We need a water-cooled brushless servo motor with a holding brake for our catalogue. The buyers build presses, winders and test rigs, for themselves or for labs, and they want a lot of torque in a short body that reverses fast. Ratings are 35 N m continuous at 3,000 rpm, 61 N m peak, and 1,000 N sideways at the middle of the shaft end. With the power off it has to hold the full continuous torque. Rotor inertia must stay under 25 kg cm² including the brake. Count on about 600 a year.

It bolts to existing machines: 140 mm square flange, 130 j6 pilot 3.5 high, four M10 screws on a 165 circle, plain 24 k6 x 50 shaft with an M8 centre thread, pilot true to the shaft within 0.1 mm. Keep it within 420 long including the shaft, 180 wide and 250 high with connectors, cable plugs and hoses not counted, and under 27 kg so two people can lift it in. Buyers have a 400 V drive that reads a two-pole resolver and a thermistor and switches a 24 V brake. Their cables end in M40 x 1.5 for power and M23 for signals, and they leave the machine in different directions. Water comes through G1/4 fittings at up to 40 °C and 6 bar, 4 litres a minute. Coolant and oil spray reach the motor, so IP65, and a water leak must never get into the winding.

We're a motor shop: we wind, machine and assemble, and buy in castings. Small press tools and moulds are fine, but we won't build permanent casting dies for body-sized parts. We have two people on winding, so coils put in by hand are out.

# The design

**How much rotor 35 N m needs**

I start at the air gap, because torque there sets the size of everything else. With a rotor 66.6 mm across and 140 mm long, 35 N m is 1,051 N spread over 29,300 mm², or 0.036 N/mm². That is a high continuous figure, but water is available. A wider, shorter rotor is tempting. At 80 mm across, the stack would shrink to 97 mm, but for the same torque inertia grows with the square of the diameter: about 18 kg cm² becomes 26, over the limit before the brake is added. So I stay slender.

The rotor has ten poles. Its iron is 280 laminations of 0.5 mm M400-50A, with ten rows of four neodymium magnets glued to flats. At 3,000 rpm each magnet pulls outward with only 50 N (16.6 g at 30.6 mm), or 0.09 MPa, which a glue good for several MPa can carry. A glass band holds them if the glue should fail. Ten 8 mm holes take out 0.54 kg at a radius of 23.5 mm, saving 3 kg cm². The gap between band and stator is 0.7 mm.

For the stator I compare a distributed winding with one coil per tooth. Distributed end turns would stand about 35 mm beyond the stack, against 13 mm for tooth coils. That makes the motor 422 mm long instead of 378, and such coils usually go in by hand. Twelve tooth coils can be laid by a needle through a 3.5 mm slot mouth. Each has 40 turns of 1.25 mm wire. Two parallel paths share 26 A, so each wire carries 13 A in 1.227 mm², about 11 A/mm². Only a well-cooled winding survives that, so I pot the stator in filled epoxy, which carries the end turns' heat to the housing. The price is that stator and housing are replaced as one.

**Keeping water away from copper**

A separate sleeve with O-rings would put pressurised water one seal away from the winding. Instead I extrude the housing in 6063 with eight 7 mm water ways in its wall, 4.5 mm from the stator bore. Grooves in the end faces join them into one path between the two ports. A 2 mm aluminium ring, laser-welded into each end, closes the grooves. Water can creep under a ring as far as its two welds, 10 mm apart, so at the 9 bar test pressure it sees about 0.75 × 0.9 × 10² / 2² = 17 MPa. Each ring lies 1 mm below the joint face, and a notch at the underside lets any weep run outside. No casting and no O-ring touches the water.

I estimate 930 W of loss at full load and speed. Four litres a minute carry that off with a rise of 3.3 K. At 1.7 m/s the flow in the ways is turbulent.

The housing weighs about 4.8 kg (9,400 mm² × 190 mm). In cast iron it would be near 13 kg, and those 8 kg more would take the motor past 27 kg. Aluminium grows faster than the stator, though. The 0.09 mm shrink fit is gone once both are about 65 K above room temperature, or 30 K at the loosest tolerances, which can happen if the water fails. Two 4 mm pins in a groove of the stator therefore take the torque: 61 N m at 60 mm is 1,017 N, or 40 MPa in each pin. Two more behind the stack keep it at its shoulder.

**The brake goes in the waist**

The mounting screws need free space behind the flange, so the front shield has a 28 mm waist between its 20 mm flange and its rear plate. That length is there anyway, and its inside suits a 104 mm permanent-magnet brake. Behind the stator the brake would add about 40 mm. The motor would then be 418 mm long, and over the limit as soon as the power connector is turned rearward.

The brake runs on 24 V and is rated 36 N m. A dowel takes its reaction: 36 N m at 36.5 mm is 986 N, or 78 MPa in shear.

**Shaft and bearings**

The sideways load acts 25 mm ahead of the shoulder. The front 6206 carries 1,000 × 286.5 / 234.5 = 1,222 N and the rear 6205 carries 222 N. With a rating of 19.5 kN, the front bearing reaches about 22,600 hours at 3,000 rpm under that load alone. The C45 shaft is most stressed at the 23.4 mm undercut: 24 MPa in torsion at peak torque and 20 MPa in bending, 46 MPa combined. Even a notch factor of 3 makes that only about 140 MPa, and normalised C45 bears 200 MPa or more in fatigue.

The front bearing is fixed. A nut clamps its inner ring, the brake hub and the shaft's collar in one line, and the brake body clamps the outer ring. It sits in a steel carrier, because an aluminium seat would open about 0.04 mm when 60 K warmer. The carrier fits the shield with a nominal 0.02 mm of grip (at the loosest tolerances, 0.002 mm of play), which centres it on the pilot at assembly. About 20 K of warming uses that grip up, and from there the carrier's eight screws hold it in place: tightened to 4 kN each, with friction of 0.1, they resist 3.2 kN against the bearing's 1,222 N. The rear bearing slides against a wave spring, since shaft and housing grow by different amounts. An O-ring stops its outer ring from creeping.

**Castings, joints and leads**

Both shields and the rear cover are sand-cast A356. At 600 a year patterns and cores are enough, and they can form the waist and the inner rooms. Laminations run to 168,000 of each kind a year, so a progressive die pays. The end insulators are moulded in PPS, and slot insulation is die-cut from PPSU.

Eight M5 x 210 tie bolts clamp the shields to the housing. At 4.5 N m each pulls about 4.5 kN. Friction of 0.15 at their 83 mm radius then holds over 400 N m against the 61 N m peak. The flange is notched to let the bolts in from the front.

Connectors are bought angled receptacles that swivel, so each cable can leave forward, rearward or to its own side. Neither can turn across the other. Power and signal leads pass the rear wall through separate grommets. The brake's leads run back through a sleeve in the upper groove of the stator. Three thermistor beads, one per phase, trip at 130 °C. A two-pole resolver sits on the shaft's tail under the cover.

**Building and servicing it**

The rings are welded before the housing is bored, and the jacket is pressure-tested alone. The wound stator is shrunk in, pinned and potted. Carrier, brake and rotor are built onto the front shield, and this whole drive end slides into the stator on a guide, with the brake leads kept taut. The rear shield and tie bolts follow, then resolver, connectors and cover. Four screws give access to the resolver for setting zero. For a new brake or bearing, the tie bolts come out after the resolver and leads are freed.

**Check against the brief**

- Continuous torque, 35 N m at 3,000 rpm: to be tested with 4 litres a minute at 40 °C. I estimate 1.3 N m per ampere and windings near 100 °C.
- Peak, 61 N m: to be tested. With 48 turns of 1.12 mm wire the 400 V supply would run short above about 2,700 rpm. The 40 turns should carry the peak to about 3,240 rpm (2,700 × 48 / 40), which has to be proved on a first motor. The price is 20% more current: the drive must supply about 26 A continuous instead of 22, and 49 A at peak. Whether the buyers' drives can has still to be asked.
- Holding torque: to be tested; the brake is rated 36 against 35 N m. The margin is thin, and the brake's size must be confirmed with its supplier. A press ram may hang on it and could fall, so the manual must ask for a prop or a second brake wherever people reach under the ram, and before release the supplier must guarantee 35 N m at working heat. If this brake falls short, whether a stronger one fits the 107 mm bore and the 4 mm of length and 3 kg cm² still free has to be worked out.
- Side load: met on the stresses above.
- Inertia: about 22 kg cm² with the brake (18 + 4) against 25, met on estimate.
- Length: met, 378 mm, or 416 mm with the power connector turned rearward, of 420.
- Width: met, 156 mm, or 174 mm with that connector turned sideways, of 180.
- Height: met, 217 mm of 250.
- Mass: met on estimate, 22 to 24 kg of 27 (housing 4.8, stator 7, rotor 4, brake 1.6, the rest about 6).
- Flange, shaft, ports, plugs, two-pole resolver, thermistors and 24 V brake: met. Run-out of 0.1 mm: to be measured.
- Water at 6 bar, with none reaching the winding: to be tested at 9 bar. IP65: to be tested. O-rings close the joints, press fits close the four pin holes in the housing, and a lip seal closes the shaft.

One more weak spot: the upper two tie bolts end in blind threads under the connector pad, with only about 2.5 mm of casting beside them. I widen the pad's flanks by 3.5 degrees toward the joint to get that much, and the tightening torque must be kept. A warm housing pulls the bolts tighter still, so what that wall can bear must be worked out before release.

design.py (build123d, millimetres) builds the pieces and their assembly, and ends with product, the parts list, where each made piece names the folder of its shop programs. Its other words: bodies: what moves as one, the first standing still; joins: how the copies of a body hold; joints: a tree, each at 0 in the pose drawn; flexible: thin and springy; cables: drawn only; order: each copy with the way it comes from, and how far; show: about six seconds of the product at work; stands: false if it is held, hung or bolted down; mounted: what a wall, door or bench holds; carries: the load of its use; yearly: how many are made in a year; spec: the ratings, loads, sizes and flows of such a product; drives: what moves each axis; tolerances: datums, sizes and fits that matter, by piece. Part 1 of 3:

FILE: design.py
"""Liquid-cooled brushless servo motor, 140 mm flange: 12 tooth coils, 10 poles, holding brake, resolver.

The shaft lies along +x, flange face at x = 0. A piece that sits on the shaft's axis is built along its own z
(rearward), with its x to the far side and its y upward. Sizes that end in _X are stations from the flange face.
"""
from math import cos, hypot, radians, sin, sqrt, tan

from build123d import *


# ---- Fits and seals
SPIGOT_PLAY, RESOLVER_PLAY, SEAL_GRIP = 0.04, 0.03, 0.1
BEARING_GRIP = 0.01  # k5 journals and the k6 shaft end
LEAD_IN, RING_LEAD_IN = 1, 1.5
BREAK = 0.5
CORD, GROOVE_W, GROOVE_DEPTH = 2, 2.65, 1.5  # O-rings and their grooves
CAST_R, CAST_STOCK, DRAFT, POCKET_DRAFT = 3, 2.5, 1, 2
CLEAR = {3: 3.4, 4: 4.5, 5: 5.5}
PITCH = {3: 0.5, 4: 0.7, 5: 0.8, 8: 1.25}
HEAD = {3: (5.5, 2.5), 4: (7, 3), 5: (8.5, 4)}  # ISO 4762: head, key
COUNTERBORE_D, COUNTERBORE_DEPTH = 8, 4.5  # for M4
PIN_D, PIN_GRIP, PIN_DRILL_D, PIN_MOUTH_D = 4, 0.03, 3.8, 4.8  # ISO 2338, pressed into reamed holes
DOWEL_L, DOWEL_SUNK, DOWEL_HOLE_D = 8, 4, 4.3  # a dowel clocks each joint, so that it closes one way only
DOWEL_SEAT_DRILLED, DOWEL_HOLE_DEPTH = DOWEL_SUNK + 1, DOWEL_L - DOWEL_SUNK + BREAK

# ---- Mounting face, IEC 60072 FF165
FLANGE_W, FLANGE_T, FLANGE_CORNER_D = 140, 20, 176
PILOT_D, PILOT_H = 130, 3.5
BOLT_CIRCLE, BOLT_SLOT_W = 165, 12

# ---- Housing
BODY_W = 156
AXIS_H = BODY_W / 2
HOUSING_X, HOUSING_L = 57, 190
LOBE_R, LOBE_SIDE = 5.5, 41
LOBE_OUT = BODY_W / 2 - LOBE_R
FLANK_ANGLE, VALLEY_R = 24, 6
FLUTE_R, FLUTE_PITCH = 1.25, 29
BORE_D, SHOULDER_D = 120, 118
SPIGOT_D, SPIGOT_L, SPIGOT_GROOVE_AT = BORE_D - SPIGOT_PLAY, 7, 2
WATER_D, WATER_CIRCLE, WATER_ANGLE = 7, 136, 25
LINK_W, LINK_DEPTH = 6, 9
CAP_BORE_D, CAP_D, CAP_T, CAP_PLAY, CAP_SEAT_DEPTH = 126, 146, 2, 0.2, 3  # a ring welded into each end shuts the water in the housing
WEEP_W, WEEP_DEPTH = 6, 1  # what a weld might let through runs out here, and never presses on the spigot's O-ring
SHIELD_DOWEL_SPOT = (-30, 72)
PORT_X = 228
PORT_D, PORT_PITCH, PORT_CORE_D, PORT_THREAD, PORT_DEPTH = 13.157, 1.337, 11.8, 12, 15  # ISO 228 G1/4
PORT_MOUTH_D = 14.5
PORT_SIDE = WATER_CIRCLE / 2 * sin(radians(WATER_ANGLE))
TIE_D, TIE_HOLE_D, TIE_L = 5, 6, 210
TIE_WASHER_D, TIE_WASHER_T = 10, 1  # captive
LABEL_X, LABEL_L, LABEL_W, LABEL_T, LABEL_R = 58, 50, 26, 0.2, 1.5

# ---- Front shield and bearing carrier
PLATE_X = 48
NECK_D = 116
RIB_W, RIB_R, RIB_SLOPE = 50, 4, 20
NOTCH_R = 6
TIE_SEAT_D, TIE_SEAT_DEPTH = 11.5, 1.5
CARRIER_D, CARRIER_T, CARRIER_PLAY = 108, 8, 0.2
CARRIER_CIRCLE, CARRIER_SCREWS, CARRIER_SCREW_L = 96, 8, 12
JACK_D, JACK_ANGLE = 3, 112.5
REGISTER_D, REGISTER_END_X, CARRIER_GRIP = 86, 24, 0.02  # a fit without play keeps the shaft true to the pilot
CARRIER_DOWEL_ANGLE = 67.5
CARRIER_GROOVE_X = 9
BRAKE_ROOM_D, BRAKE_ROOM_X = 107, 29
SEAL_X, SEAL_D, SEAL_W = 2.5, 47, 7
NUT_ROOM_D, RING_RELIEF_D = 44, 54
CLAMP_GAP = 0.3  # the brake body bears on the bearing's outer ring alone
M4_THREAD, M4_DRILLED = 10, 13
M3_THREAD, M3_DRILLED = 8, 10

# ---- Rear shield and cover
REAR_X = HOUSING_X + HOUSING_L
REAR_PLATE_T, REAR_L, COVER_L = 8, 65, 16
COVER_X = REAR_X + REAR_L
CROSS_W, ARM_W, CROSS_R, ARM_R, ROOT_R = 140, 86, 12, 1.5, 2
PAD_H, PAD_R = 79, 7
PAD_DRAFT = 3.5  # its flanks widen toward the plate, so that the two tie bolt threads under it have a wall of d / 2
WINDING_ROOM_D, RESOLVER_ROOM_D = 110, 112
LEAD_RAMP = 2  # a chamfer in the spigot's bore, where the brake's leads dive under it
WALL_X, WALL_T = 264, 8
HUB_X, HUB_D, HUB_BORE_D = 253, 66, 42
BOSS_END_X, BOSS_D = 281, 70
CREEP_RING_X = 261.5  # an O-ring keeps the floating bearing from creeping round
WINDOW_D, WINDOW_CIRCLE, WINDOW_ANGLES = 14, 90, (120, 60)  # power leads, signal leads
EARTH_D, EARTH_ANGLE, EARTH_SEAT_D, EARTH_SEAT_DEPTH = 5, 170, WINDOW_D, 1.5
TIE_BOSS_D, TIE_BOSS_L = 10, 5  # behind the plate, so that each tie bolt has over 2 d of thread
TIE_THREAD, TIE_DRILLED = 15, 18  # the two blind holes under the pad
WAY_DEPTH = 38  # from the pad into the resolver's room
COVER_WALL, COVER_EDGE_R, COVER_RING_D = 5, 1, 118
COVER_SCREW_PITCH, COVER_SCREW_L = (124, 54), 20

# ---- Connectors: angled, rotatable receptacles
POWER_X, POWER_Y, POWER_H = 291, -21, 40
POWER_BASE, POWER_BASE_T, POWER_HOLES, POWER_WAY_D = 40, 4, 32, 22  # the flange of the M40 size
POWER_D, POWER_NECK_D, POWER_BARREL_L, POWER_BACK_L = 38, 31, 58, 9
POWER_SLEEVE_D, POWER_SLEEVE_L = 40, 17  # M40 x 1.5, for the coupling nut of a size 1.5 motor cable
POWER_RIDGE_W, POWER_RIDGE_H, POWER_RIDGE_T, POWER_RIDGE_STEP = 16, 19.5, 5, 0.8
POWER_LUG_D, POWER_LUG_CIRCLE, POWER_LUG_L, POWER_LUG_HOLE_D = 7, 37, 20, 4
POWER_SEAM_AT = 5
POWER_INSERT_T, POWER_SHROUD_BORE, POWER_PIN_D, POWER_PIN_CIRCLE, POWER_PIN_L = 14, 30, 3.6, 13, 12
BRAKE_PIN_D, BRAKE_PIN_CIRCLE, BRAKE_PIN_L = 2, 21, 6
SIGNAL_X, SIGNAL_Y, SIGNAL_H = 291, 22, 26  # M23 x 1
SIGNAL_BASE, SIGNAL_BASE_T, SIGNAL_HOLES, SIGNAL_WAY_D = 28, 3, 21, 13
SIGNAL_D, SIGNAL_NECK_D, SIGNAL_BARREL_L, SIGNAL_SLEEVE_D, SIGNAL_SLEEVE_L = 24, 19, 28, 23, 12
SIGNAL_INSERT_T, SIGNAL_PIN_D, SIGNAL_PIN_CIRCLE, SIGNAL_PIN_L = 10, 1, 10, 7
SWIVEL_L = 3  # how far the neck stands in the elbow

# ---- Stator
STACK_X, SHEET_T, SHEETS = 84, 0.5, 280
STACK_L = SHEETS * SHEET_T
STACK_END_X = STACK_X + STACK_L
STATOR_GRIP, STATOR_BORE_D = 0.09, 68
TEETH, TOOTH_W = 12, 9
SLOT_ANGLE = 180 / TEETH
SLOT_MOUTH_W, NEEDLE_LANE = 3.5, 3  # a needle 2.4 wide lays one wire; its lane stays free between the coils
SLOT_TOP, SLOT_BOTTOM, TOOTH_ROOT, SLOT_R, SLOT_TOP_R = 36, 54, 52.5, 1, 0.5
RIM_NOTCHES, RIM_NOTCH_W, RIM_NOTCH_DEPTH = 2, 4.2, 3.5
PIN_L, PIN_REACH, STOP_PIN_SIDE = 20, 3, 8
STOP_PIN_PLAY = 1  # the pins pass the longest stack, and the potting fills what is left
KEY_PIN_SPOTS = [(0, STACK_X + STACK_L * share) for share in (0.25, 0.75)]  # in the lower notch: they guide the stator in, and take its torque
STOP_PIN_SPOTS = [(side * STOP_PIN_SIDE, STACK_END_X + STOP_PIN_PLAY + PIN_D / 2) for side in (-1, 1)]  # behind the stack: they keep it at its shoulder when the housing is hot
LINER_T, LINER_OVER, SEPARATOR_T = 0.25, 3, 0.5
LINER_L = STACK_L + 2 * LINER_OVER
WEDGE_W, WEDGE_T = 9.2, 0.8  # it laps both lips of the liner by 2.8
WEDGE_FROM = SLOT_TOP + LINER_T
WEDGE_TO = WEDGE_FROM + WEDGE_T
INSULATOR_BORE_D, INSULATOR_D, INSULATOR_WALL, INSULATOR_H, INSULATOR_DRAFT = 68, 113, 2, 10, 0.75
CROWN_H, CROWN_R = 5.5, 2.5
SEPARATOR_L, SEPARATOR_W = STACK_L + 2 * INSULATOR_H, SLOT_BOTTOM - LINER_T - WEDGE_TO
COIL_FROM, COIL_TO = 35, TOOTH_ROOT - LINER_T
SENSOR_D, SENSOR_L, SENSOR_R, SENSOR_TEETH = 2.5, 8, 44.5, (-2, 0, 2)  # one on a coil of V, of W and of U
SENSOR_SLEEVE_D, SENSOR_SLEEVE_L, SENSOR_WAY_L = 3.5, 12, 3
SENSOR_LEAD_D, SENSOR_LEAD_R = 1.2, 53
DUCT_H, DUCT_WALL, DUCT_L = 2.4, 0.3, STACK_L + 2 * INSULATOR_H  # lines the upper notch for the brake's leads
DUCT_R = BORE_D / 2 - RIM_NOTCH_DEPTH + DUCT_H / 2
POTTING_L, POTTING_STEP_D, POTTING_STEP_L, POTTING_COVER, LEAD_WAY_W = 14.5, 102, 3.5, 1, 6
LEAD_R, HOP_R, JUMPER_R, LEAD_SIDE = 41, 47.5, 37, 4  # where the coils' ends rise, and where their jumpers run

# ---- Rotor
POLES, FLAT_R, NIB_H = 10, 28.5, 0.8
MAGNET_W, MAGNET_D, MAGNETS_IN_ROW, MAGNET_PLAY = 16, 65.6, 4, 0.2
MAGNET_PITCH = STACK_L / MAGNETS_IN_ROW
MAGNET_L = MAGNET_PITCH - MAGNET_PLAY  # the longest row goes in between the plates of the shortest stack
BAND_T = 0.5
CORE_BORE_D, CORE_GRIP = 36, 0.04
CORE_KEYWAY_W, CORE_KEYWAY_DEPTH, TONGUE_H, TONGUE_PLAY = 6, 2.3, 2, 0.1  # a tongue on each lamination clocks it and takes the torque
LIGHTENING_D, LIGHTENING_CIRCLE = 8, 47
BALANCE_D, BALANCE_T, BALANCE_GRIP = MAGNET_D, 5, 0.08
BALANCE_BORE_D = CORE_BORE_D + CORE_GRIP - BALANCE_GRIP
CORE_END_X = STACK_END_X + BALANCE_T + LEAD_IN

# ---- Shaft
END_D, END_L = 24, 50  # IEC 60072, 24 k6 x 50
UNDERCUT_W, UNDERCUT_DEPTH, UNDERCUT_R = 2.5, 0.3, 0.6  # DIN 509 E, so that a hub seats flat on the shoulder
END_TAP, END_THREAD, END_DRILLED, END_CENTRE_D = 8, 19, 25, 11  # DIN 332 D M8
TRACK_D, THREAD_X = 28, 10
TRACK_LEAD_IN, RAMP_ANGLE = 0.3, 15
NUT_THREAD_D, NUT_PITCH, NUT_D, NUT_T, NUT_FACE_D = 30, 1.5, 42, 8, 39
NUT_HOLE_D, NUT_HOLE_CIRCLE, NUT_HOLE_DEPTH = 3, 36, 4  # for a face spanner
RELIEF_W, RELIEF_DEPTH = 2, 0.3
COLLAR_X, COLLAR_D = 71, 42
WAIST_D, TAIL_D = 31, 22  # the waist lies under the keyway's floor, so that the core's tongues pass it
TAIL_THREAD_D, TAIL_PITCH, TAIL_END_X, TAIL_CENTRE_D = 16, 1, 315, 5
KEY_X, KEY_L, KEY_W, KEY_H, KEY_DEPTH = 53, 25, 8, 7, 4  # DIN 6885 A

# ---- Bought units
FRONT_BEARING_X, FRONT_BEARING = 19, (30, 62, 16, 40.3)  # 6206: bore, outside, width, inner ring
REAR_BEARING_X, REAR_BEARING = 254, (25, 52, 15, 33.6)  # 6205
BRAKE_X = FRONT_BEARING_X + FRONT_BEARING[2]
BRAKE_D, BRAKE_L, BRAKE_GAP, BRAKE_HUB_D, ARMATURE_T, BRAKE_FLANGE_D = 104, 26, 0.3, 42, 5, 64
ARMATURE_D, BRAKE_GROOVE_W, BRAKE_GROOVE_DEPTH = 96, 5, 2.5
BRAKE_PILOT_D, BRAKE_PILOT_L, BRAKE_PILOT_PLAY = 85, 4, 0.03  # its body centres on the carrier's end
BRAKE_CIRCLE, BRAKE_SCREW_L, BRAKE_SCREW_GRIP = 73, 25, 17
SPRING_X = REAR_BEARING_X + REAR_BEARING[2]
SPRING_D, SPRING_BORE, SPRING_T, SPRING_WAVES, SPRING_SET = 51, 44, 0.7, 4, 0.15
RESOLVER_X, RESOLVER_L, RESOLVER_D, RESOLVER_BODY_D, RESOLVER_FLANGE_T = 278, 26, 52.4, 48.5, 5  # size 21
RESOLVER_ROTOR_D, RESOLVER_BORE, RESOLVER_SEAT_D, RESOLVER_GAP = 32, 17, 16.98, 0.4
CLEAT_CIRCLE, CLEAT_D, CLEAT_T, CLEAT_HEEL_D, CLEAT_GAP, CLEAT_SCREW_L = 59, 10, 2.5, 6, 0.2, 10
TERMINAL_D, TERMINAL_T, TERMINAL_L, TERMINAL_BARREL_D = 10, 0.8, 12, 4.6
GROMMET_BORE, GROMMET_GROOVE, GROMMET_LIP = 11, 9, 1
WASHER_D, WASHER_BORE, WASHER_T, WASHER_TEETH = 10, 5.3, 0.6, 10

ON_FLOOR = (Align.CENTER, Align.CENTER, Align.MIN)


def polar(radius, angle):
    return radius * cos(radians(angle)), radius * sin(radians(angle))


def turned(point, angle):
    c, s = polar(1, angle)
    return point[0] * c - point[1] * s, point[0] * s + point[1] * c


def ring_of(circle, count, start=0):
    return [polar(circle / 2, start + 360 * k / count) for k in range(count)]


def square_of(pitch):
    return ring_of(pitch * sqrt(2), 4, 45)


TIE_SPOTS = [turned((LOBE_OUT, side * LOBE_SIDE), 90 * k) for k in range(4) for side in (-1, 1)]
FLUTE_SPOTS = [turned((BODY_W / 2, side * FLUTE_PITCH / 2), 90 * k) for k in range(4) for side in (-1, 1)]
REAR_FLUTE_SPOTS = [(x, y) for x, y in FLUTE_SPOTS if y < LOBE_OUT]
WATER_SPOTS = [polar(WATER_CIRCLE / 2, 90 * k + side * WATER_ANGLE) for k in range(4) for side in (-1, 1)]
FRONT_LINKS = [(90 * k + WATER_ANGLE, 90 - 2 * WATER_ANGLE) for k in range(4)]  # start and sweep, across the corners
REAR_LINKS = [(90 * k - WATER_ANGLE, 2 * WATER_ANGLE) for k in (-1, 0, 1)]  # along each face but that of the ports
CARRIER_SPOTS = ring_of(CARRIER_CIRCLE, CARRIER_SCREWS)
JACK_SPOTS = ring_of(CARRIER_CIRCLE, 2, JACK_ANGLE)
BRAKE_SPOTS = ring_of(BRAKE_CIRCLE, 4, 45)
CLEAT_SPOTS = ring_of(CLEAT_CIRCLE, 3, 90)
COVER_SPOTS = [(i * COVER_SCREW_PITCH[0] / 2, j * COVER_SCREW_PITCH[1] / 2) for i, j in ((1, 1), (-1, 1), (-1, -1), (1, -1))]
CARRIER_DOWEL_SPOT, BRAKE_DOWEL_SPOT = polar(CARRIER_CIRCLE / 2, CARRIER_DOWEL_ANGLE), polar(BRAKE_CIRCLE / 2, 270)
COVER_DOWEL_SPOTS = [turned(spot, 90) for spot in COVER_SPOTS[1::2]]
WINDOW_SPOTS = [polar(WINDOW_CIRCLE / 2, angle) for angle in WINDOW_ANGLES]
EARTH_SPOT = polar(WINDOW_CIRCLE / 2, EARTH_ANGLE)
EARTH_X = WALL_X + WALL_T - EARTH_SEAT_DEPTH


def rounded_outline(corners):
    """A face through corners (x, y, radius)."""
    with BuildSketch() as outline:
        Polygon(*[c[:2] for c in corners], align=None)
        for radius in sorted({c[2] for c in corners} - {0}):
            fillet([v for v in outline.vertices() if any(c[2] == radius and hypot(v.X - c[0], v.Y - c[1]) < 1e-4 for c in corners)], radius)
    return outline.sketch


def half_section(points):
    """The face through (radius, z) that is revolved about z."""
    with BuildSketch(Plane.XZ) as section:
        with BuildLine():
            Polyline(*points, close=True)
        make_face()
    return section.sketch


def blind_holes(plane, spots, d, thread, drilled):
    """Tapped blind holes into the face on that plane: thread, core hole and drill point."""
    core = (d - PITCH[d]) / 2
    with BuildPart() as hole:
        revolve(half_section([(0, 0), (d / 2, 0), (d / 2, -thread), (core, -thread), (core, -drilled), (0, -drilled - core * tan(radians(20)))]), Axis.Z)
    return [plane * Pos(*spot) * hole.part for spot in spots]


def dowel_holes(plane, spots, reamed=False):
    """Blind holes into the face on that plane, with a lead-in: reamed ones hold a dowel, drilled ones go over it."""
    r, mouth = (PIN_D - PIN_GRIP if reamed else DOWEL_HOLE_D) / 2, PIN_MOUTH_D / 2
    wall = [(r, -DOWEL_SUNK), (PIN_DRILL_D / 2, -DOWEL_SUNK), (PIN_DRILL_D / 2, -DOWEL_SEAT_DRILLED)] if reamed else [(r, -DOWEL_HOLE_DEPTH)]
    with BuildPart() as hole:
        revolve(half_section([(0, 0), (mouth, 0), (r, r - mouth), *wall, (0, wall[-1][1] - wall[-1][0] * tan(radians(20)))]), Axis.Z)
    return [plane * Pos(*spot) * hole.part for spot in spots]


def flip(spots):
    """Places as seen on a plane that looks toward -z."""
    return [(x, -y) for x, y in spots]


def facing_front(z):
    """The plane at z that looks toward -z; its y is the piece's -y."""
    return Plane((0, 0, z), x_dir=(1, 0, 0), z_dir=(0, 0, -1))


def body_corners():
    """The housing's outline: four faces, each between two lobes, and four V-shaped corners."""
    edge = LOBE_SIDE + LOBE_R * tan(radians(45 - FLANK_ANGLE / 2))
    slope = tan(radians(FLANK_ANGLE))
    valley = (edge + slope * BODY_W / 2) / (1 + slope)
    quarter = [(BODY_W / 2, edge, LOBE_R), (valley, valley, VALLEY_R), (edge, BODY_W / 2, LOBE_R)]
    return [(*turned(c, 90 * k), c[2]) for k in range(4) for c in quarter]


def rear_plate_corners():
    """The same, with the top face raised to the connector pad."""
    lift = PAD_H - BODY_W / 2
    shift = lift * tan(radians(FLANK_ANGLE))
    return [(x - shift * x / abs(x), PAD_H, r) if y > BODY_W / 2 - 0.01 else (x, y, r) for x, y, r in body_corners()]


def cross_corners(grow):
    """The outline of the rear shield and its cover."""
    out, side = CROSS_W / 2 + grow, ARM_W / 2 + grow
    quarter = [(out, side, ARM_R + grow), (side, side, CROSS_R - grow), (side, out, ARM_R + grow)]
    return [(*turned(c, 90 * k), c[2]) for k in range(4) for c in quarter]


def rear_corners(ahead):
    """The rear shield as cast, that far ahead of its end: the cross, with the pad for its upper arm."""
    grow, flare = (ahead * tan(radians(angle)) for angle in (DRAFT, PAD_DRAFT))
    cross, side = cross_corners(grow), ARM_W / 2 + flare
    flank = [(side, ARM_W / 2 + grow, CROSS_R - grow), (side, PAD_H + grow + CAST_STOCK, PAD_R + flare)]
    return [cross[0], *flank, *[(-x, y, r) for x, y, r in flank[::-1]], *cross[5:]]


def flange_outline():
    with BuildSketch() as outline:
        Rectangle(FLANGE_W, FLANGE_W)
        Circle(FLANGE_CORNER_D / 2, mode=Mode.INTERSECT)
        with PolarLocations(BOLT_CIRCLE / 2 + BOLT_SLOT_W, 4, 45):
            SlotCenterToCenter(2 * BOLT_SLOT_W, BOLT_SLOT_W, mode=Mode.SUBTRACT)
        with Locations(*TIE_SPOTS):
            Circle(NOTCH_R, mode=Mode.SUBTRACT)
    return outline.sketch


def spigot_section(way):
    """A shield's spigot with its O-ring groove, as (radius, z) from the joint face to the tip."""
    r = SPIGOT_D / 2
    floor, far = BORE_D / 2 - GROOVE_DEPTH, SPIGOT_GROOVE_AT + GROOVE_W
    points = [(r, 0), (r, SPIGOT_GROOVE_AT), (floor, SPIGOT_GROOVE_AT), (floor, far), (r, far), (r, SPIGOT_L - BREAK), (r - BREAK, SPIGOT_L)]
    return [(radius, way * z) for radius, z in points]


def face_groove(ring_d, z, way):
    """The section of the groove for an O-ring of that bore in the face at z."""
    a, b = (ring_d + CORD - GROOVE_W) / 2, (ring_d + CORD + GROOVE_W) / 2
    return half_section([(a, z), (b, z), (b, z + way * GROOVE_DEPTH), (a, z + way * GROOVE_DEPTH)])


def make_housing():
    with BuildPart() as housing:
        with BuildSketch():
            add(rounded_outline(body_corners()))
            with Locations(*FLUTE_SPOTS):
                Circle(FLUTE_R, mode=Mode.SUBTRACT)
            with Locations(*TIE_SPOTS):
                Circle(TIE_HOLE_D / 2, mode=Mode.SUBTRACT)
            with Locations(*WATER_SPOTS):
                Circle(WATER_D / 2, mode=Mode.SUBTRACT)
        extrude(amount=HOUSING_L)
        # Registers for the shields, and the shoulder that stops the stator
        r, land, mouth = BORE_D / 2, SHOULDER_D / 2, BORE_D / 2 + RING_LEAD_IN * tan(radians(30))
        register, shoulder = SPIGOT_L + 1, STACK_X - HOUSING_X
        revolve(half_section([(0, 0), (mouth, 0), (r, RING_LEAD_IN), (r, register), (land, register), (land, shoulder), (r, shoulder),
                              (r, HOUSING_L - RING_LEAD_IN), (mouth, HOUSING_L), (0, HOUSING_L)]), Axis.Z, mode=Mode.SUBTRACT)
        for end, way, links in ((0, 1, FRONT_LINKS), (HOUSING_L, -1, REAR_LINKS)):
            # The seat of a water cap, and the weep notch that drains it at the underside
            with BuildSketch(Plane.XY.offset(end)):
                Circle(CAP_D / 2)
                Circle(CAP_BORE_D / 2, mode=Mode.SUBTRACT)
            extrude(amount=way * CAP_SEAT_DEPTH, mode=Mode.SUBTRACT)
            with BuildSketch(Plane.XY.offset(end)):
                with Locations((0, -WATER_CIRCLE / 2)):
                    Rectangle(WEEP_W, BODY_W - WATER_CIRCLE, align=(Align.CENTER, Align.MAX))
            extrude(amount=way * WEEP_DEPTH, mode=Mode.SUBTRACT)
            # Links that make one path of the eight water holes
            with BuildSketch(Plane.XY.offset(end + way * CAP_SEAT_DEPTH)):
                for start, sweep in links:
                    with BuildLine(mode=Mode.PRIVATE) as arc:
                        CenterArc((0, 0), WATER_CIRCLE / 2, start, sweep)
                    SlotArc(arc.line.edge(), LINK_W)
            extrude(amount=way * LINK_DEPTH, mode=Mode.SUBTRACT)
        add(dowel_holes(facing_front(0), flip([SHIELD_DOWEL_SPOT])) + dowel_holes(Plane.XY.offset(HOUSING_L), [SHIELD_DOWEL_SPOT]), mode=Mode.SUBTRACT)
        # Coolant inlet and outlet, G1/4
        with Locations(*[Plane((-BODY_W / 2, side * PORT_SIDE, PORT_X - HOUSING_X), z_dir=(-1, 0, 0)) for side in (-1, 1)]):
            CounterSinkHole(PORT_D / 2, PORT_MOUTH_D / 2, PORT_THREAD, 90)
            Hole(PORT_CORE_D / 2, PORT_DEPTH)
        # Holes in the underside for the stator's pins, between two water holes
        with Locations(*[Plane((side, -BODY_W / 2, x - HOUSING_X), z_dir=(0, -1, 0)) for side, x in KEY_PIN_SPOTS + STOP_PIN_SPOTS]):
            CounterSinkHole((PIN_D - PIN_GRIP) / 2, PIN_MOUTH_D / 2, BODY_W / 2, 90)
    return housing.part


def make_water_cap():
    return make_tube(CAP_D - CAP_PLAY, CAP_BORE_D + CAP_PLAY, CAP_T)


def front_waist(plate_d):
    length = PLATE_X - FLANGE_T
    rise = length * tan(radians(RIB_SLOPE))
    with BuildPart() as waist:
        with BuildSketch(Plane.XY.offset(FLANGE_T)):
            Circle(NECK_D / 2)
        extrude(amount=length)
        for k in range(4):
            with BuildSketch(Plane.XY.offset(FLANGE_T)):
                with PolarLocations(BODY_W / 2 - rise - RIB_W / 2, 1, 90 * k):
                    RectangleRounded(RIB_W, RIB_W, RIB_R)
            extrude(amount=hypot(length, rise), dir=(*polar(rise, 90 * k), length))
        fillet([e for e in waist.edges().filter_by(Axis.Z) if abs(hypot(e.center().X, e.center().Y) - NECK_D / 2) < 0.01], RIB_R)
        for z, amount in ((FLANGE_T, -FLANGE_T), (PLATE_X, HOUSING_X - PLATE_X)):
            with BuildSketch(Plane.XY.offset(z)):
                Circle(plate_d / 2)
            extrude(amount=amount)
        roots = [e for z in (FLANGE_T, PLATE_X) for e in waist.edges().filter_by_position(Axis.Z, z - 0.01, z + 0.01)]
        fillet([e for e in roots if hypot((e @ 0).X, (e @ 0).Y) < plate_d / 2 - 1], CAST_R)
    return waist.part


def brake_room():
    """The bored room behind the register, as (radius, z)."""
    r, tip = BRAKE_ROOM_D / 2, HOUSING_X + SPIGOT_L
    return [(REGISTER_D / 2, REGISTER_END_X), (r, BRAKE_ROOM_X), (r, tip - LEAD_IN), (r + LEAD_IN, tip)]


def make_front_shield():
    blank_d, floor, tip = 200, CARRIER_T - PILOT_H, HOUSING_X + SPIGOT_L
    with BuildPart() as shield:
        add(front_waist(blank_d))
        for outline, z, amount in ((flange_outline(), 0, FLANGE_T + CAST_R), (rounded_outline(body_corners()), PLATE_X - CAST_R, HOUSING_X)):
            with BuildSketch(Plane.XY.offset(z)):
                Circle(blank_d)
                add(outline, mode=Mode.SUBTRACT)
            extrude(amount=amount, mode=Mode.SUBTRACT)
        # Pilot 130 j6, and the spigot that centres the housing
        revolve(half_section([(0, 0), (0, -PILOT_H), (PILOT_D / 2 - LEAD_IN, -PILOT_H), (PILOT_D / 2, LEAD_IN - PILOT_H), (PILOT_D / 2, 0)]), Axis.Z)
        revolve(half_section([(0, HOUSING_X), *[(r, HOUSING_X + z) for r, z in spigot_section(1)], (0, tip)]), Axis.Z)
        # Recess and register for the bearing carrier
        mouth = REGISTER_D / 2 + LEAD_IN * tan(radians(30))
        revolve(half_section([(0, -PILOT_H), (CARRIER_D / 2 + BREAK, -PILOT_H), (CARRIER_D / 2, BREAK - PILOT_H), (CARRIER_D / 2, floor), (mouth, floor),
                              (REGISTER_D / 2, floor + LEAD_IN), *brake_room(), (0, tip)]), Axis.Z, mode=Mode.SUBTRACT)
        add(blind_holes(facing_front(floor), CARRIER_SPOTS, 4, M4_THREAD, M4_DRILLED), mode=Mode.SUBTRACT)
        add(dowel_holes(facing_front(floor), flip([CARRIER_DOWEL_SPOT]), True) + dowel_holes(Plane.XY.offset(HOUSING_X), [SHIELD_DOWEL_SPOT], True), mode=Mode.SUBTRACT)
        # Tie bolt holes, with spot faces
        for d, depth in ((TIE_SEAT_D, TIE_SEAT_DEPTH), (CLEAR[TIE_D], HOUSING_X - PLATE_X)):
            with BuildSketch(Plane.XY.offset(PLATE_X)):
                with Locations(*TIE_SPOTS):
                    Circle(d / 2)
            extrude(amount=depth, mode=Mode.SUBTRACT)
    return shield.part


def rear_block(plate_corners, stock=0):
    """The rear shield's plate and the cross behind it, fluted behind the tie bolts' bosses, with the pad as cast and that stock on its end."""
    length = REAR_L - REAR_PLATE_T
    with BuildPart() as block:
        for ahead in (length, -stock):
            with BuildSketch(Plane.XY.offset(REAR_L - ahead)):
                add(rounded_outline(rear_corners(ahead)))
        loft(ruled=True)
        with BuildSketch(Plane.XY.offset(REAR_PLATE_T)):
            Circle(BODY_W)
        extrude(amount=-REAR_PLATE_T)
        fillet([e for e in block.edges().filter_by_position(Axis.Z, REAR_PLATE_T - 0.01, REAR_PLATE_T + 0.01) if hypot((e @ 0).X, (e @ 0).Y) < BODY_W - 1], ROOT_R)
        with BuildSketch():
            Circle(BODY_W + 1)
            add(rounded_outline(plate_corners), mode=Mode.SUBTRACT)
        extrude(amount=REAR_PLATE_T + ROOT_R, mode=Mode.SUBTRACT)
        with Locations(*[(x, y, REAR_PLATE_T) for x, y in TIE_SPOTS if y < LOBE_OUT - 1]):
            Cone(TIE_BOSS_D / 2, TIE_BOSS_D / 2 - TIE_BOSS_L * tan(radians(POCKET_DRAFT)), TIE_BOSS_L, align=ON_FLOOR)
            with Locations((0, 0, TIE_BOSS_L)):
                Cone(NOTCH_R, NOTCH_R + (length + stock) * tan(radians(DRAFT)), length + stock, align=ON_FLOOR, mode=Mode.SUBTRACT)
    return block.part


def ring_room(hub_d, room_d, hub_end, mouth, floor):
    """The section of a cast room round a hub, drafted and rounded at its floor."""
    lean, way = tan(radians(POCKET_DRAFT)), 1 if mouth > floor else -1
    corners = [(0, hub_end, 0), (hub_d / 2, hub_end, 0), (hub_d / 2 + abs(floor - hub_end) * lean, floor, CAST_R),
               (room_d / 2 - abs(floor - mouth) * lean, floor, CAST_R), (room_d / 2, mouth, 0), (0, mouth, 0)]
    return Plane.XZ * rounded_outline(corners[::way])


def make_rear_shield():
    wall, hub, boss = WALL_X - REAR_X, HUB_X - REAR_X, BOSS_END_X - REAR_X
    seat, resolver = REAR_BEARING[1] / 2, RESOLVER_X - REAR_X
    pad = Plane((0, PAD_H, -REAR_X), x_dir=(0, 0, 1), z_dir=(0, 1, 0))  # its x is the station, its y the side
    with BuildPart() as shield:
        add(rear_block(rear_plate_corners()))
        split(bisect_by=pad, keep=Keep.BOTTOM)
        with Locations(*REAR_FLUTE_SPOTS):
            Cylinder(FLUTE_R, REAR_PLATE_T, align=ON_FLOOR, mode=Mode.SUBTRACT)
        revolve(half_section([(0, 0), *spigot_section(-1), (0, -SPIGOT_L)]), Axis.Z)
        # Rooms for the winding's leads and for the resolver
        revolve(ring_room(HUB_D, WINDING_ROOM_D, hub, -SPIGOT_L, wall), Axis.Z, mode=Mode.SUBTRACT)
        with Locations((0, 0, -SPIGOT_L)):
            Cone(WINDING_ROOM_D / 2 + LEAD_RAMP, WINDING_ROOM_D / 2 - LEAD_RAMP, 2 * LEAD_RAMP, align=ON_FLOOR, mode=Mode.SUBTRACT)
        revolve(ring_room(BOSS_D, RESOLVER_ROOM_D, boss, REAR_L, wall + WALL_T), Axis.Z, mode=Mode.SUBTRACT)
        # Seats of the floating bearing and the resolver
        revolve(half_section([(0, hub), (seat + BREAK, hub), (seat, hub + BREAK), (seat, wall + WALL_T), (HUB_BORE_D / 2, wall + WALL_T), (HUB_BORE_D / 2, resolver),
                              (RESOLVER_D / 2, resolver), (RESOLVER_D / 2, boss - BREAK), (RESOLVER_D / 2 + BREAK, boss), (0, boss)]), Axis.Z, mode=Mode.SUBTRACT)
        with BuildSketch(Plane.XY.offset(CREEP_RING_X - REAR_X)):
            Circle(seat + GROOVE_DEPTH)
        extrude(amount=GROOVE_W / 2, both=True, mode=Mode.SUBTRACT)
        add(blind_holes(Plane.XY.offset(boss), CLEAT_SPOTS, 3, M3_THREAD, M3_DRILLED), mode=Mode.SUBTRACT)
        # Windows for the leads, and the earth point
        with BuildSketch(Plane.XY.offset(hub)):
            with Locations(*WINDOW_SPOTS):
                Circle(WINDOW_D / 2)
            with Locations(EARTH_SPOT):
                Circle(EARTH_D / 2)
        extrude(amount=boss - hub, mode=Mode.SUBTRACT)
        with Locations((*EARTH_SPOT, EARTH_X - REAR_X)):
            Cylinder(EARTH_SEAT_D / 2, CAST_R, align=ON_FLOOR, mode=Mode.SUBTRACT)
        # Threads for the tie bolts and the cover
        add(blind_holes(facing_front(0), flip(TIE_SPOTS), TIE_D, TIE_THREAD, TIE_DRILLED), mode=Mode.SUBTRACT)
        add(blind_holes(Plane.XY.offset(REAR_L), COVER_SPOTS, 4, M4_THREAD, M4_DRILLED), mode=Mode.SUBTRACT)
        add(dowel_holes(facing_front(0), flip([SHIELD_DOWEL_SPOT]), True) + dowel_holes(Plane.XY.offset(REAR_L), COVER_DOWEL_SPOTS, True), mode=Mode.SUBTRACT)
        # Ways and threads under the connectors
        for x, y, way_d, pitch, screw in ((POWER_X, POWER_Y, POWER_WAY_D, POWER_HOLES, (4, M4_THREAD, M4_DRILLED)),
                                          (SIGNAL_X, SIGNAL_Y, SIGNAL_WAY_D, SIGNAL_HOLES, (3, M3_THREAD, M3_DRILLED))):
            with BuildSketch(pad):
                with Locations((x, y)):
                    Circle(way_d / 2)
            extrude(amount=-WAY_DEPTH, mode=Mode.SUBTRACT)
            add(blind_holes(pad, [(x + i, y + j) for i, j in square_of(pitch)], *screw), mode=Mode.SUBTRACT)
    return shield.part


def cover_casting(stock=0):
    """The cover as cast, with stock on its joint face."""
    lean, depth = tan(radians(POCKET_DRAFT)), COVER_L - COVER_WALL
    with BuildPart() as cover:
        with BuildSketch(facing_front(COVER_L)):
            add(rounded_outline(cross_corners(COVER_L * tan(radians(DRAFT)))))
        extrude(amount=COVER_L + stock, taper=DRAFT)
        fillet(cover.edges().group_by(Axis.Z)[-1], COVER_EDGE_R)
        room = [(0, -stock, 0), (RESOLVER_ROOM_D / 2 + stock * lean, -stock, 0), (RESOLVER_ROOM_D / 2 - depth * lean, depth, CAST_R), (0, depth, 0)]
        revolve(Plane.XZ * rounded_outline(room), Axis.Z, mode=Mode.SUBTRACT)
    return cover.part


def make_rear_cover():
    with BuildPart() as cover:
        add(cover_casting())
        revolve(face_groove(COVER_RING_D, 0, 1), Axis.Z, mode=Mode.SUBTRACT)
        with Locations(*[(x, y, COVER_L) for x, y in COVER_SPOTS]):
            CounterBoreHole(CLEAR[4] / 2, COUNTERBORE_D / 2, COUNTERBORE_DEPTH, COVER_L)
        add(dowel_holes(facing_front(0), flip(COVER_DOWEL_SPOTS)), mode=Mode.SUBTRACT)
    return cover.part


def carrier_sections():
    """The bearing carrier's outside and bore as (radius, station), front to rear."""
    face, floor, end = -PILOT_H, CARRIER_T - PILOT_H, BRAKE_X - CLAMP_GAP
    rim, spigot, seat = (CARRIER_D - CARRIER_PLAY) / 2, (REGISTER_D + CARRIER_GRIP) / 2, FRONT_BEARING[1] / 2
    groove, pilot = REGISTER_D / 2 - GROOVE_DEPTH, (BRAKE_PILOT_D - BRAKE_PILOT_PLAY) / 2
    outside = [(rim - BREAK, face), (rim, face + BREAK), (rim, floor - BREAK), (rim - BREAK, floor), (spigot, floor), (spigot, CARRIER_GROOVE_X),
               (groove, CARRIER_GROOVE_X), (groove, CARRIER_GROOVE_X + GROOVE_W), (spigot, CARRIER_GROOVE_X + GROOVE_W), (spigot, REGISTER_END_X),
               (pilot, REGISTER_END_X + 2 * LEAD_IN), (pilot, end - BREAK), (pilot - BREAK, end)]
    bore = [(SEAL_D / 2 + BREAK, face), (SEAL_D / 2, face + BREAK), (SEAL_D / 2, SEAL_X + SEAL_W), (NUT_ROOM_D / 2, SEAL_X + SEAL_W), (NUT_ROOM_D / 2, FRONT_BEARING_X - 1),
            (RING_RELIEF_D / 2, FRONT_BEARING_X - 1), (RING_RELIEF_D / 2, FRONT_BEARING_X), (seat, FRONT_BEARING_X), (seat, end - BREAK), (seat + BREAK, end)]
    return outside, bore


def make_bearing_carrier():
    outside, bore = carrier_sections()
    with BuildPart() as carrier:
        revolve(half_section(outside + bore[::-1]), Axis.Z)
        with Locations(facing_front(-PILOT_H)):
            with Locations(*CARRIER_SPOTS):
                CounterBoreHole(CLEAR[4] / 2, COUNTERBORE_D / 2, COUNTERBORE_DEPTH, CARRIER_T)
            with Locations(*flip(JACK_SPOTS)):  # jacking threads
                Hole(JACK_D / 2, CARRIER_T)
        add(blind_holes(Plane.XY.offset(BRAKE_X - CLAMP_GAP), BRAKE_SPOTS, 4, M4_THREAD, M4_DRILLED), mode=Mode.SUBTRACT)
        add(dowel_holes(Plane.XY.offset(CARRIER_T - PILOT_H), [CARRIER_DOWEL_SPOT]), mode=Mode.SUBTRACT)
        add(dowel_holes(Plane.XY.offset(BRAKE_X - CLAMP_GAP), [BRAKE_DOWEL_SPOT], True), mode=Mode.SUBTRACT)
    return carrier.part


def shaft_steps():
    """The shaft from its output end to its tail: (diameter, from, to, chamfer at the end away from the collar)."""
    core_x, core_end = STACK_X - BALANCE_T, CORE_END_X
    journal_x, nut_x = FRONT_BEARING_X + BREAK, RESOLVER_X + RESOLVER_L
    front = [(END_D + BEARING_GRIP, -END_L, 0, LEAD_IN), (TRACK_D, 0, THREAD_X, 0), (NUT_THREAD_D, THREAD_X, journal_x - RELIEF_W, LEAD_IN),
             (FRONT_BEARING[0] + BEARING_GRIP, journal_x, COLLAR_X, 0), (COLLAR_D, COLLAR_X, core_x, BREAK)]
    rear = [(CORE_BORE_D + CORE_GRIP, core_x, core_end, LEAD_IN), (WAIST_D, core_end, REAR_BEARING_X, BREAK),
            (REAR_BEARING[0] + BEARING_GRIP, REAR_BEARING_X, SPRING_X + LEAD_IN, BREAK), (TAIL_D, SPRING_X + LEAD_IN, RESOLVER_X, BREAK),
            (RESOLVER_SEAT_D, RESOLVER_X, nut_x - RELIEF_W, BREAK), (TAIL_THREAD_D, nut_x - RELIEF_W, TAIL_END_X, LEAD_IN)]
    return front, rear


def shaft_reliefs():
    """Reliefs for the threads and the grinding wheel: (diameter, from)."""
    return [(NUT_THREAD_D - 1.6 * NUT_PITCH, FRONT_BEARING_X + BREAK - RELIEF_W), (FRONT_BEARING[0] - 2 * RELIEF_DEPTH, COLLAR_X - RELIEF_W),
            (CORE_BORE_D - 2 * RELIEF_DEPTH, STACK_X - BALANCE_T), (REAR_BEARING[0] - 2 * RELIEF_DEPTH, REAR_BEARING_X),
            (RESOLVER_BORE - 2 * RELIEF_DEPTH, RESOLVER_X), (TAIL_THREAD_D - 1.6 * TAIL_PITCH, RESOLVER_X + RESOLVER_L - RELIEF_W)]


def keyways():
    """(floor above the axis, width, centres of the two ends); the second runs out over the waist."""
    half = (KEY_L - KEY_W) / 2
    return [(FRONT_BEARING[0] / 2 - KEY_DEPTH, KEY_W, KEY_X - half, KEY_X + half), (CORE_BORE_D / 2 - CORE_KEYWAY_DEPTH, CORE_KEYWAY_W, STACK_X, CORE_END_X)]


def make_shaft():
    front, rear = shaft_steps()
    outline = [p for d, a, b, c in front for p in ((d / 2 - c, a), (d / 2, a + c), (d / 2, b))]
    outline += [p for d, a, b, c in rear for p in ((d / 2, a), (d / 2, b - c), (d / 2 - c, b))]
    core, cone = (END_TAP - PITCH[END_TAP]) / 2, tan(radians(60))
    with BuildPart() as shaft:
        revolve(half_section([(0, -END_L), *dict.fromkeys(outline), (0, TAIL_END_X)]), Axis.Z)
        for d, z in shaft_reliefs():
            revolve(half_section([(d / 2, z), (COLLAR_D, z), (COLLAR_D, z + RELIEF_W), (d / 2, z + RELIEF_W)]), Axis.Z, mode=Mode.SUBTRACT)
        # The undercut at the output shoulder, and the lead-in for the seal's lip
        end, track, ramp = (END_D + BEARING_GRIP) / 2, TRACK_D / 2, tan(radians(RAMP_ANGLE))
        root = end - UNDERCUT_DEPTH
        undercut = [(end, -UNDERCUT_W, 0), (track, -UNDERCUT_W, 0), (track, 0, 0), (root, 0, UNDERCUT_R), (root, UNDERCUT_DEPTH / ramp - UNDERCUT_W, 0)]
        revolve(Plane.XZ * rounded_outline(undercut), Axis.Z, mode=Mode.SUBTRACT)
        revolve(half_section([(track - TRACK_LEAD_IN, 0), (track, 0), (track, TRACK_LEAD_IN / ramp)]), Axis.Z, mode=Mode.SUBTRACT)
        # Centre holes
        add(blind_holes(facing_front(-END_L), [(0, 0)], END_TAP, END_THREAD, END_DRILLED), mode=Mode.SUBTRACT)
        revolve(half_section([(0, -END_L), (END_CENTRE_D / 2, -END_L), (0, END_CENTRE_D / 2 * cone - END_L)]), Axis.Z, mode=Mode.SUBTRACT)
        revolve(half_section([(0, TAIL_END_X), (TAIL_CENTRE_D / 2, TAIL_END_X), (0, TAIL_END_X - TAIL_CENTRE_D / 2 * cone)]), Axis.Z, mode=Mode.SUBTRACT)
        # Keyways for the brake hub and for the laminations' tongues
        for floor, width, start, end in keyways():
            with BuildSketch(Plane.ZX.offset(floor)):
                with Locations(((start + end) / 2, 0)):
                    SlotCenterToCenter(end - start, width)
            extrude(amount=KEY_H, mode=Mode.SUBTRACT)
    return shaft.part


def make_bearing_nut():
    r, bore, step = NUT_D / 2, NUT_THREAD_D / 2, (NUT_D - NUT_FACE_D) / 2
    with BuildPart() as nut:
        revolve(half_section([(bore, 0), (r - BREAK, 0), (r, BREAK), (r, NUT_T - step), (r - step, NUT_T), (bore, NUT_T)]), Axis.Z)
        with PolarLocations(NUT_HOLE_CIRCLE / 2, 4):
            Cylinder(NUT_HOLE_D / 2, NUT_HOLE_DEPTH, align=ON_FLOOR, mode=Mode.SUBTRACT)
    return nut.part


def make_balancing_plate():
    with BuildPart() as plate:
        with BuildSketch():
            Circle(BALANCE_D / 2)
            Circle(BALANCE_BORE_D / 2, mode=Mode.SUBTRACT)
        extrude(amount=BALANCE_T)
        chamfer(plate.edges().filter_by(GeomType.CIRCLE), BREAK)
    return plate.part


def slot_side(inset=0):
    """One side of a slot along +x, that far clear of the iron: from the mouth under the tooth's tip, along its flank and across the yoke."""
    c, s = polar(1, SLOT_ANGLE)
    top, flank, root, bottom = SLOT_TOP + inset, TOOTH_W / 2 + inset, TOOTH_ROOT - inset, SLOT_BOTTOM - inset
    return [(top, SLOT_MOUTH_W / 2, 0), (top, (top * s - flank) / c, SLOT_TOP_R - inset), (*turned((root, -flank), SLOT_ANGLE), SLOT_R - inset),
            (bottom, (root - bottom * c) / s, SLOT_R - inset)]


def both_sides(half):
    return [(x, -y, r) for x, y, r in half] + half[::-1]


def slot_corners():
    """A stator slot along +x, with its mouth running on into the bore."""
    return both_sides([(STATOR_BORE_D / 2 - 2, SLOT_MOUTH_W / 2, 0), *slot_side()])


def make_stator_lamination():
    with BuildPart() as lamination:
        with BuildSketch():
            Circle((BORE_D + STATOR_GRIP) / 2)
            Circle(STATOR_BORE_D / 2, mode=Mode.SUBTRACT)
            with PolarLocations(0, TEETH, SLOT_ANGLE):
                add(rounded_outline(slot_corners()), mode=Mode.SUBTRACT)
            with PolarLocations(BORE_D / 2, RIM_NOTCHES, 90):  # the upper one carries the duct, the lower one takes the pins
                RectangleRounded(2 * RIM_NOTCH_DEPTH, RIM_NOTCH_W, BREAK, mode=Mode.SUBTRACT)
        extrude(amount=SHEET_T)
    return lamination.part


def rotor_corners():
    """Ten flats, with a nib between each two that places the magnets."""
    side = (MAGNET_W + MAGNET_PLAY) / 2
    pole = [(FLAT_R + NIB_H, -side, 0), (FLAT_R, -side, 0), (FLAT_R, side, 0), (FLAT_R + NIB_H, side, 0)]
    return [(*turned(c, 360 * k / POLES), c[2]) for k in range(POLES) for c in pole]


def make_rotor_lamination():
    with BuildPart() as lamination:
        with BuildSketch():
            add(rounded_outline(rotor_corners()))
            Circle(CORE_BORE_D / 2, mode=Mode.SUBTRACT)
            with Locations((0, CORE_BORE_D / 2)):
                RectangleRounded(CORE_KEYWAY_W - TONGUE_PLAY, 2 * TONGUE_H, BREAK)
            with PolarLocations(LIGHTENING_CIRCLE / 2, POLES):
                Circle(LIGHTENING_D / 2, mode=Mode.SUBTRACT)
        extrude(amount=SHEET_T)
    return lamination.part


def make_end_insulator():
    bore, rim, lean = INSULATOR_BORE_D / 2, INSULATOR_D / 2, tan(radians(INSULATOR_DRAFT))
    wall, top = INSULATOR_WALL, INSULATOR_H * lean
    with BuildPart() as insulator:
        # Inner and outer fence on a floor
        revolve(half_section([(bore, 0), (rim, 0), (rim - top, INSULATOR_H), (rim - wall + top, INSULATOR_H), (rim - wall, wall), (bore + wall, wall),
                              (bore + wall - top, INSULATOR_H), (bore + top, INSULATOR_H)]), Axis.Z)
        # A hollow crown on each tooth, which the wire bends over
        for inset, start, length, mode in ((0, wall / 3, rim - bore - wall, Mode.ADD), (wall, wall, rim - bore - 2 * wall, Mode.SUBTRACT)):
            side, high = TOOTH_W / 2 - inset, CROWN_H - inset
            arch = rounded_outline([(-side, 0, 0), (side, 0, 0), (side, high, CROWN_R - inset), (-side, high, CROWN_R - inset)])
            crown = extrude(Plane.YZ.offset(bore + start) * arch, length, mode=Mode.PRIVATE)
            with PolarLocations(0, TEETH):
                add(crown, mode=mode)
        # The slots, and gaps in the inner fence for the winding needle
        slot = extrude(rounded_outline(slot_corners()), wall, mode=Mode.PRIVATE)
        mouth = SLOT_MOUTH_W / 2
        gap = rounded_outline([(-mouth, wall, 0), (mouth, wall, 0), (mouth + top, INSULATOR_H, 0), (-mouth - top, INSULATOR_H, 0)])
        for cutter in (slot, extrude(Plane.YZ.offset(bore - wall) * gap, 3 * wall, mode=Mode.PRIVATE)):
            with PolarLocations(0, TEETH, SLOT_ANGLE):
                add(cutter, mode=Mode.SUBTRACT)
    return insulator.part


def make_slot_liner():
    """Its lips fold under both tooth tips."""
    with BuildPart() as liner:
        extrude(rounded_outline(both_sides(slot_side()[::-1] + slot_side(LINER_T))), LINER_L, dir=(0, 0, 1))
    return liner.part


def make_slot_wedge():
    with BuildPart() as wedge:
        with BuildSketch():
            RectangleRounded(LINER_L, WEDGE_W, LEAD_IN)
        extrude(amount=WEDGE_T)
    return wedge.part


def make_phase_separator():
    with BuildPart() as separator:
        with BuildSketch():
            RectangleRounded(SEPARATOR_L, SEPARATOR_W, LEAD_IN)
        extrude(amount=SEPARATOR_T)
    return separator.part


def coil_depth(radius):
    """How thick the turns lie on a tooth that far out."""
    return radius * tan(radians(SLOT_ANGLE)) - NEEDLE_LANE / 2 / cos(radians(SLOT_ANGLE)) - TOOTH_W / 2 - LINER_T


def coil_envelope():
    """The outside of the coil on the tooth on +x."""
    width, length, depth = TOOTH_W + 2 * LINER_T, STACK_L + 2 * CROWN_H, coil_depth(COIL_TO)
    with BuildPart() as envelope:
        with BuildSketch(Plane.YZ.offset(COIL_TO).reverse()):
            RectangleRounded(width + 2 * depth, length + 2 * depth, CROWN_R + depth)
        extrude(amount=COIL_TO - COIL_FROM, taper=SLOT_ANGLE)
        with BuildSketch():  # it lies against the wedges of both slots
            Polygon((0, 0), polar(WEDGE_TO, -SLOT_ANGLE), (WEDGE_TO / cos(radians(SLOT_ANGLE)), 0), polar(WEDGE_TO, SLOT_ANGLE), align=None)
        extrude(amount=length, both=True, mode=Mode.SUBTRACT)
    return envelope.part

def make_coil():
    with BuildPart() as coil:
        add(coil_envelope())
        with BuildSketch(Plane.YZ):
            RectangleRounded(TOOTH_W + 2 * LINER_T, STACK_L + 2 * CROWN_H, CROWN_R)
        extrude(amount=SLOT_BOTTOM, mode=Mode.SUBTRACT)
        chamfer(coil.faces().sort_by(Axis.X)[-1].inner_wires()[0].edges(), BREAK)
    return coil.part


def make_duct(wall=DUCT_WALL):
    """Sleeving, pressed oval in its notch."""
    with BuildPart() as duct:
        with BuildSketch():
            SlotOverall(RIM_NOTCH_W, DUCT_H)
            if wall:
                SlotOverall(RIM_NOTCH_W - 2 * wall, DUCT_H - 2 * wall, mode=Mode.SUBTRACT)
        extrude(amount=DUCT_L)
    return duct.part


# Where the stator's pieces lie, with z as the station
TOOTH_ANGLES = [360 * k / TEETH for k in range(TEETH)]
STACK_MID_X = STACK_X + STACK_L / 2
COIL_PLACES = [Pos(0, 0, STACK_MID_X) * Rot(0, 0, angle) for angle in TOOTH_ANGLES]
SLOT_PLACES = [place * Rot(0, 0, SLOT_ANGLE) for place in COIL_PLACES]
INSULATOR_PLACES = [Pos(0, 0, STACK_X) * Rot(180, 0, 0), Pos(0, 0, STACK_END_X)]
LINER_PLACES = [place * Pos(0, 0, -LINER_L / 2) for place in SLOT_PLACES]
WEDGE_PLACES = [place * Pos(WEDGE_FROM, 0) * Rot(0, 90, 0) for place in SLOT_PLACES]
SEPARATOR_PLACES = [place * Pos(WEDGE_TO + SEPARATOR_W / 2, -SEPARATOR_T / 2) * Rot(-90, 0, 90) for place in SLOT_PLACES[::2]]
SENSOR_PLACES = [COIL_PLACES[tooth] * Pos(SENSOR_R, 0, STACK_L / 2 + CROWN_H + coil_depth(SENSOR_R)) * Rot(0, 90 - SLOT_ANGLE, 0) * Pos(-SENSOR_SLEEVE_D / 2, 0, -SENSOR_SLEEVE_L / 2)
                 for tooth in SENSOR_TEETH]
DUCT_PLACE = Pos(0, DUCT_R, STACK_MID_X - DUCT_L / 2)
PIN_PLACES = [Pos(side, PIN_REACH - BORE_D / 2, x) * Rot(90, 0, 0) for side, x in KEY_PIN_SPOTS + STOP_PIN_SPOTS]


def bed(d, length):
    """The room of a round piece that lies against a face on +x."""
    with BuildPart() as room:
        with BuildSketch():
            Circle(d / 2)
            Rectangle(d / 2, d / 2, align=(Align.MIN, Align.CENTER))
        extrude(amount=length)
    return room.part


def make_potting():
    """Resin, cast round a mandrel in the housing: it fills the needle lanes and ties the end turns to the water jacket."""
    bore, step, front, rear = STATOR_BORE_D / 2, POTTING_STEP_D / 2, STACK_X - POTTING_L, STACK_END_X + POTTING_L
    with BuildPart() as potting:
        revolve(half_section([(bore, front), (SHOULDER_D / 2, front), (SHOULDER_D / 2, STACK_X), (bore, STACK_X)]), Axis.Z)
        revolve(half_section([(bore, STACK_END_X), (BORE_D / 2, STACK_END_X), (BORE_D / 2, rear), (step, rear), (step, rear + POTTING_STEP_L), (bore, rear + POTTING_STEP_L)]), Axis.Z)
        with BuildSketch(Plane.XY.offset(STACK_X)):
            with PolarLocations(WEDGE_TO, TEETH, SLOT_ANGLE):
                Rectangle(SEPARATOR_W, NEEDLE_LANE, align=(Align.MIN, Align.CENTER))
        extrude(amount=STACK_L)
        # Open ways from both ends of the duct
        for z, way in ((STACK_MID_X - DUCT_L / 2, -1), (STACK_MID_X + DUCT_L / 2, 1)):
            with BuildSketch(Plane.XY.offset(z)):
                with Locations((0, COIL_TO + POTTING_COVER)):
                    Rectangle(LEAD_WAY_W, INSULATOR_H, align=(Align.CENTER, Align.MIN))
            extrude(amount=way * POTTING_L, mode=Mode.SUBTRACT)
        # All that is cast in; the sensors' beds run on to where their leads come out
        sensor, pin = bed(SENSOR_SLEEVE_D, SENSOR_SLEEVE_L + SENSOR_WAY_L), Cylinder(PIN_D / 2, PIN_L, align=ON_FLOOR, mode=Mode.PRIVATE)
        for places, piece in ((COIL_PLACES, coil_envelope()), (INSULATOR_PLACES, make_end_insulator()), (LINER_PLACES, make_slot_liner()), (WEDGE_PLACES, make_slot_wedge()),
                              (SEPARATOR_PLACES, make_phase_separator()), (SENSOR_PLACES, sensor), ([DUCT_PLACE], make_duct(0)), (PIN_PLACES[2:], pin)):
            add([place * piece for place in places], mode=Mode.SUBTRACT)
    return potting.solids().sort_by(SortBy.VOLUME)[-1]  # the insulators' hollow crowns stay empty


def make_magnet():
    with BuildPart() as magnet:
        with BuildSketch():
            Circle(MAGNET_D / 2)
            with Locations((FLAT_R, 0)):
                Rectangle(MAGNET_W, MAGNET_W, align=(Align.MIN, Align.CENTER), mode=Mode.INTERSECT)
        extrude(amount=MAGNET_L)
    return magnet.part


def make_tube(d, bore, length):
    with BuildPart() as tube:
        with BuildSketch():
            Circle(d / 2)
            Circle(bore / 2, mode=Mode.SUBTRACT)
        extrude(amount=length)
    return tube.part


def make_label():
    with BuildPart() as label:
        with BuildSketch():
            RectangleRounded(LABEL_L, LABEL_W, LABEL_R)
        extrude(amount=LABEL_T)
    return label.part


def make_inner_ring(bore, d, width, ring_d):
    return make_tube(ring_d, bore, width)


def make_outer_ring(bore, d, width, ring_d):
    """The outer ring with its balls and two sunk seals."""
    inner, land, sunk = ring_d / 2 + 0.3, d / 2 - (d - bore) / 8, 0.3
    with BuildPart() as ring:
        revolve(half_section([(inner, sunk), (land, sunk), (land, 0), (d / 2, 0), (d / 2, width), (land, width), (land, width - sunk), (inner, width - sunk)]), Axis.Z)
    return ring.part


def make_shaft_seal():
    """DIN 3760 B: a steel case, open toward the oil or spray outside, with its lip on the shaft."""
    r, track = (SEAL_D + SEAL_GRIP) / 2, TRACK_D / 2
    with BuildPart() as seal:
        revolve(half_section([(r, 0), (r, SEAL_W - BREAK), (r - BREAK, SEAL_W), (track + 1, SEAL_W), (track + 1, 4.5), (track, 2.5), (track, 1.5), (track + 3, 1),
                              (track + 3, 5), (r - 2, 5), (r - 2, 0)]), Axis.Z)
    return seal.part


def make_grommet():
    """Its groove holds the rear shield's wall."""
    r, bore, half = WINDOW_D / 2, GROMMET_BORE / 2, GROMMET_GROOVE / 2
    side = [(r, half, 0), (r + GROMMET_LIP, half, 0), (r + GROMMET_LIP, half + 2 * GROMMET_LIP, GROMMET_LIP), (bore, half + 2 * GROMMET_LIP, GROMMET_LIP)]
    with BuildPart() as grommet:
        revolve(Plane.XZ * rounded_outline([(x, -z, radius) for x, z, radius in side[::-1]] + side), Axis.Z)
    return grommet.part


def make_dowel(length):
    """ISO 2338."""
    with BuildPart() as dowel:
        Cylinder(PIN_D / 2, length, align=ON_FLOOR)
        chamfer(dowel.edges().filter_by(GeomType.CIRCLE), PIN_D / 10)
    return dowel.part


def make_brake_body():
    with BuildPart() as body:
        with BuildSketch():
            Circle(BRAKE_D / 2)
            Circle(BRAKE_HUB_D / 2 + BREAK, mode=Mode.SUBTRACT)
        extrude(amount=BRAKE_L)
        Cylinder(RING_RELIEF_D / 2, 1, align=ON_FLOOR, mode=Mode.SUBTRACT)
        # Its centring collar, the hole for the dowel that takes its torque, and the groove that its leads lie in
        r, pilot = BRAKE_D / 2, BRAKE_PILOT_D / 2
        revolve(half_section([(pilot, 0), (pilot, BREAK - BRAKE_PILOT_L), (pilot + BREAK, -BRAKE_PILOT_L), (r - LEAD_IN, -BRAKE_PILOT_L), (r, LEAD_IN - BRAKE_PILOT_L), (r, 0)]), Axis.Z)
        add(dowel_holes(facing_front(0), flip([BRAKE_DOWEL_SPOT])), mode=Mode.SUBTRACT)
        with Locations((0, r, BRAKE_L / 2)):
            Box(BRAKE_GROOVE_W, 2 * BRAKE_GROOVE_DEPTH, BRAKE_L / 2, align=ON_FLOOR, mode=Mode.SUBTRACT)
        with Locations(*[(x, y, BRAKE_L) for x, y in BRAKE_SPOTS]):
            CounterBoreHole(CLEAR[4] / 2, HEAD[4][0] / 2 + 0.25, BRAKE_L - BRAKE_SCREW_GRIP, BRAKE_L)
    return body.part
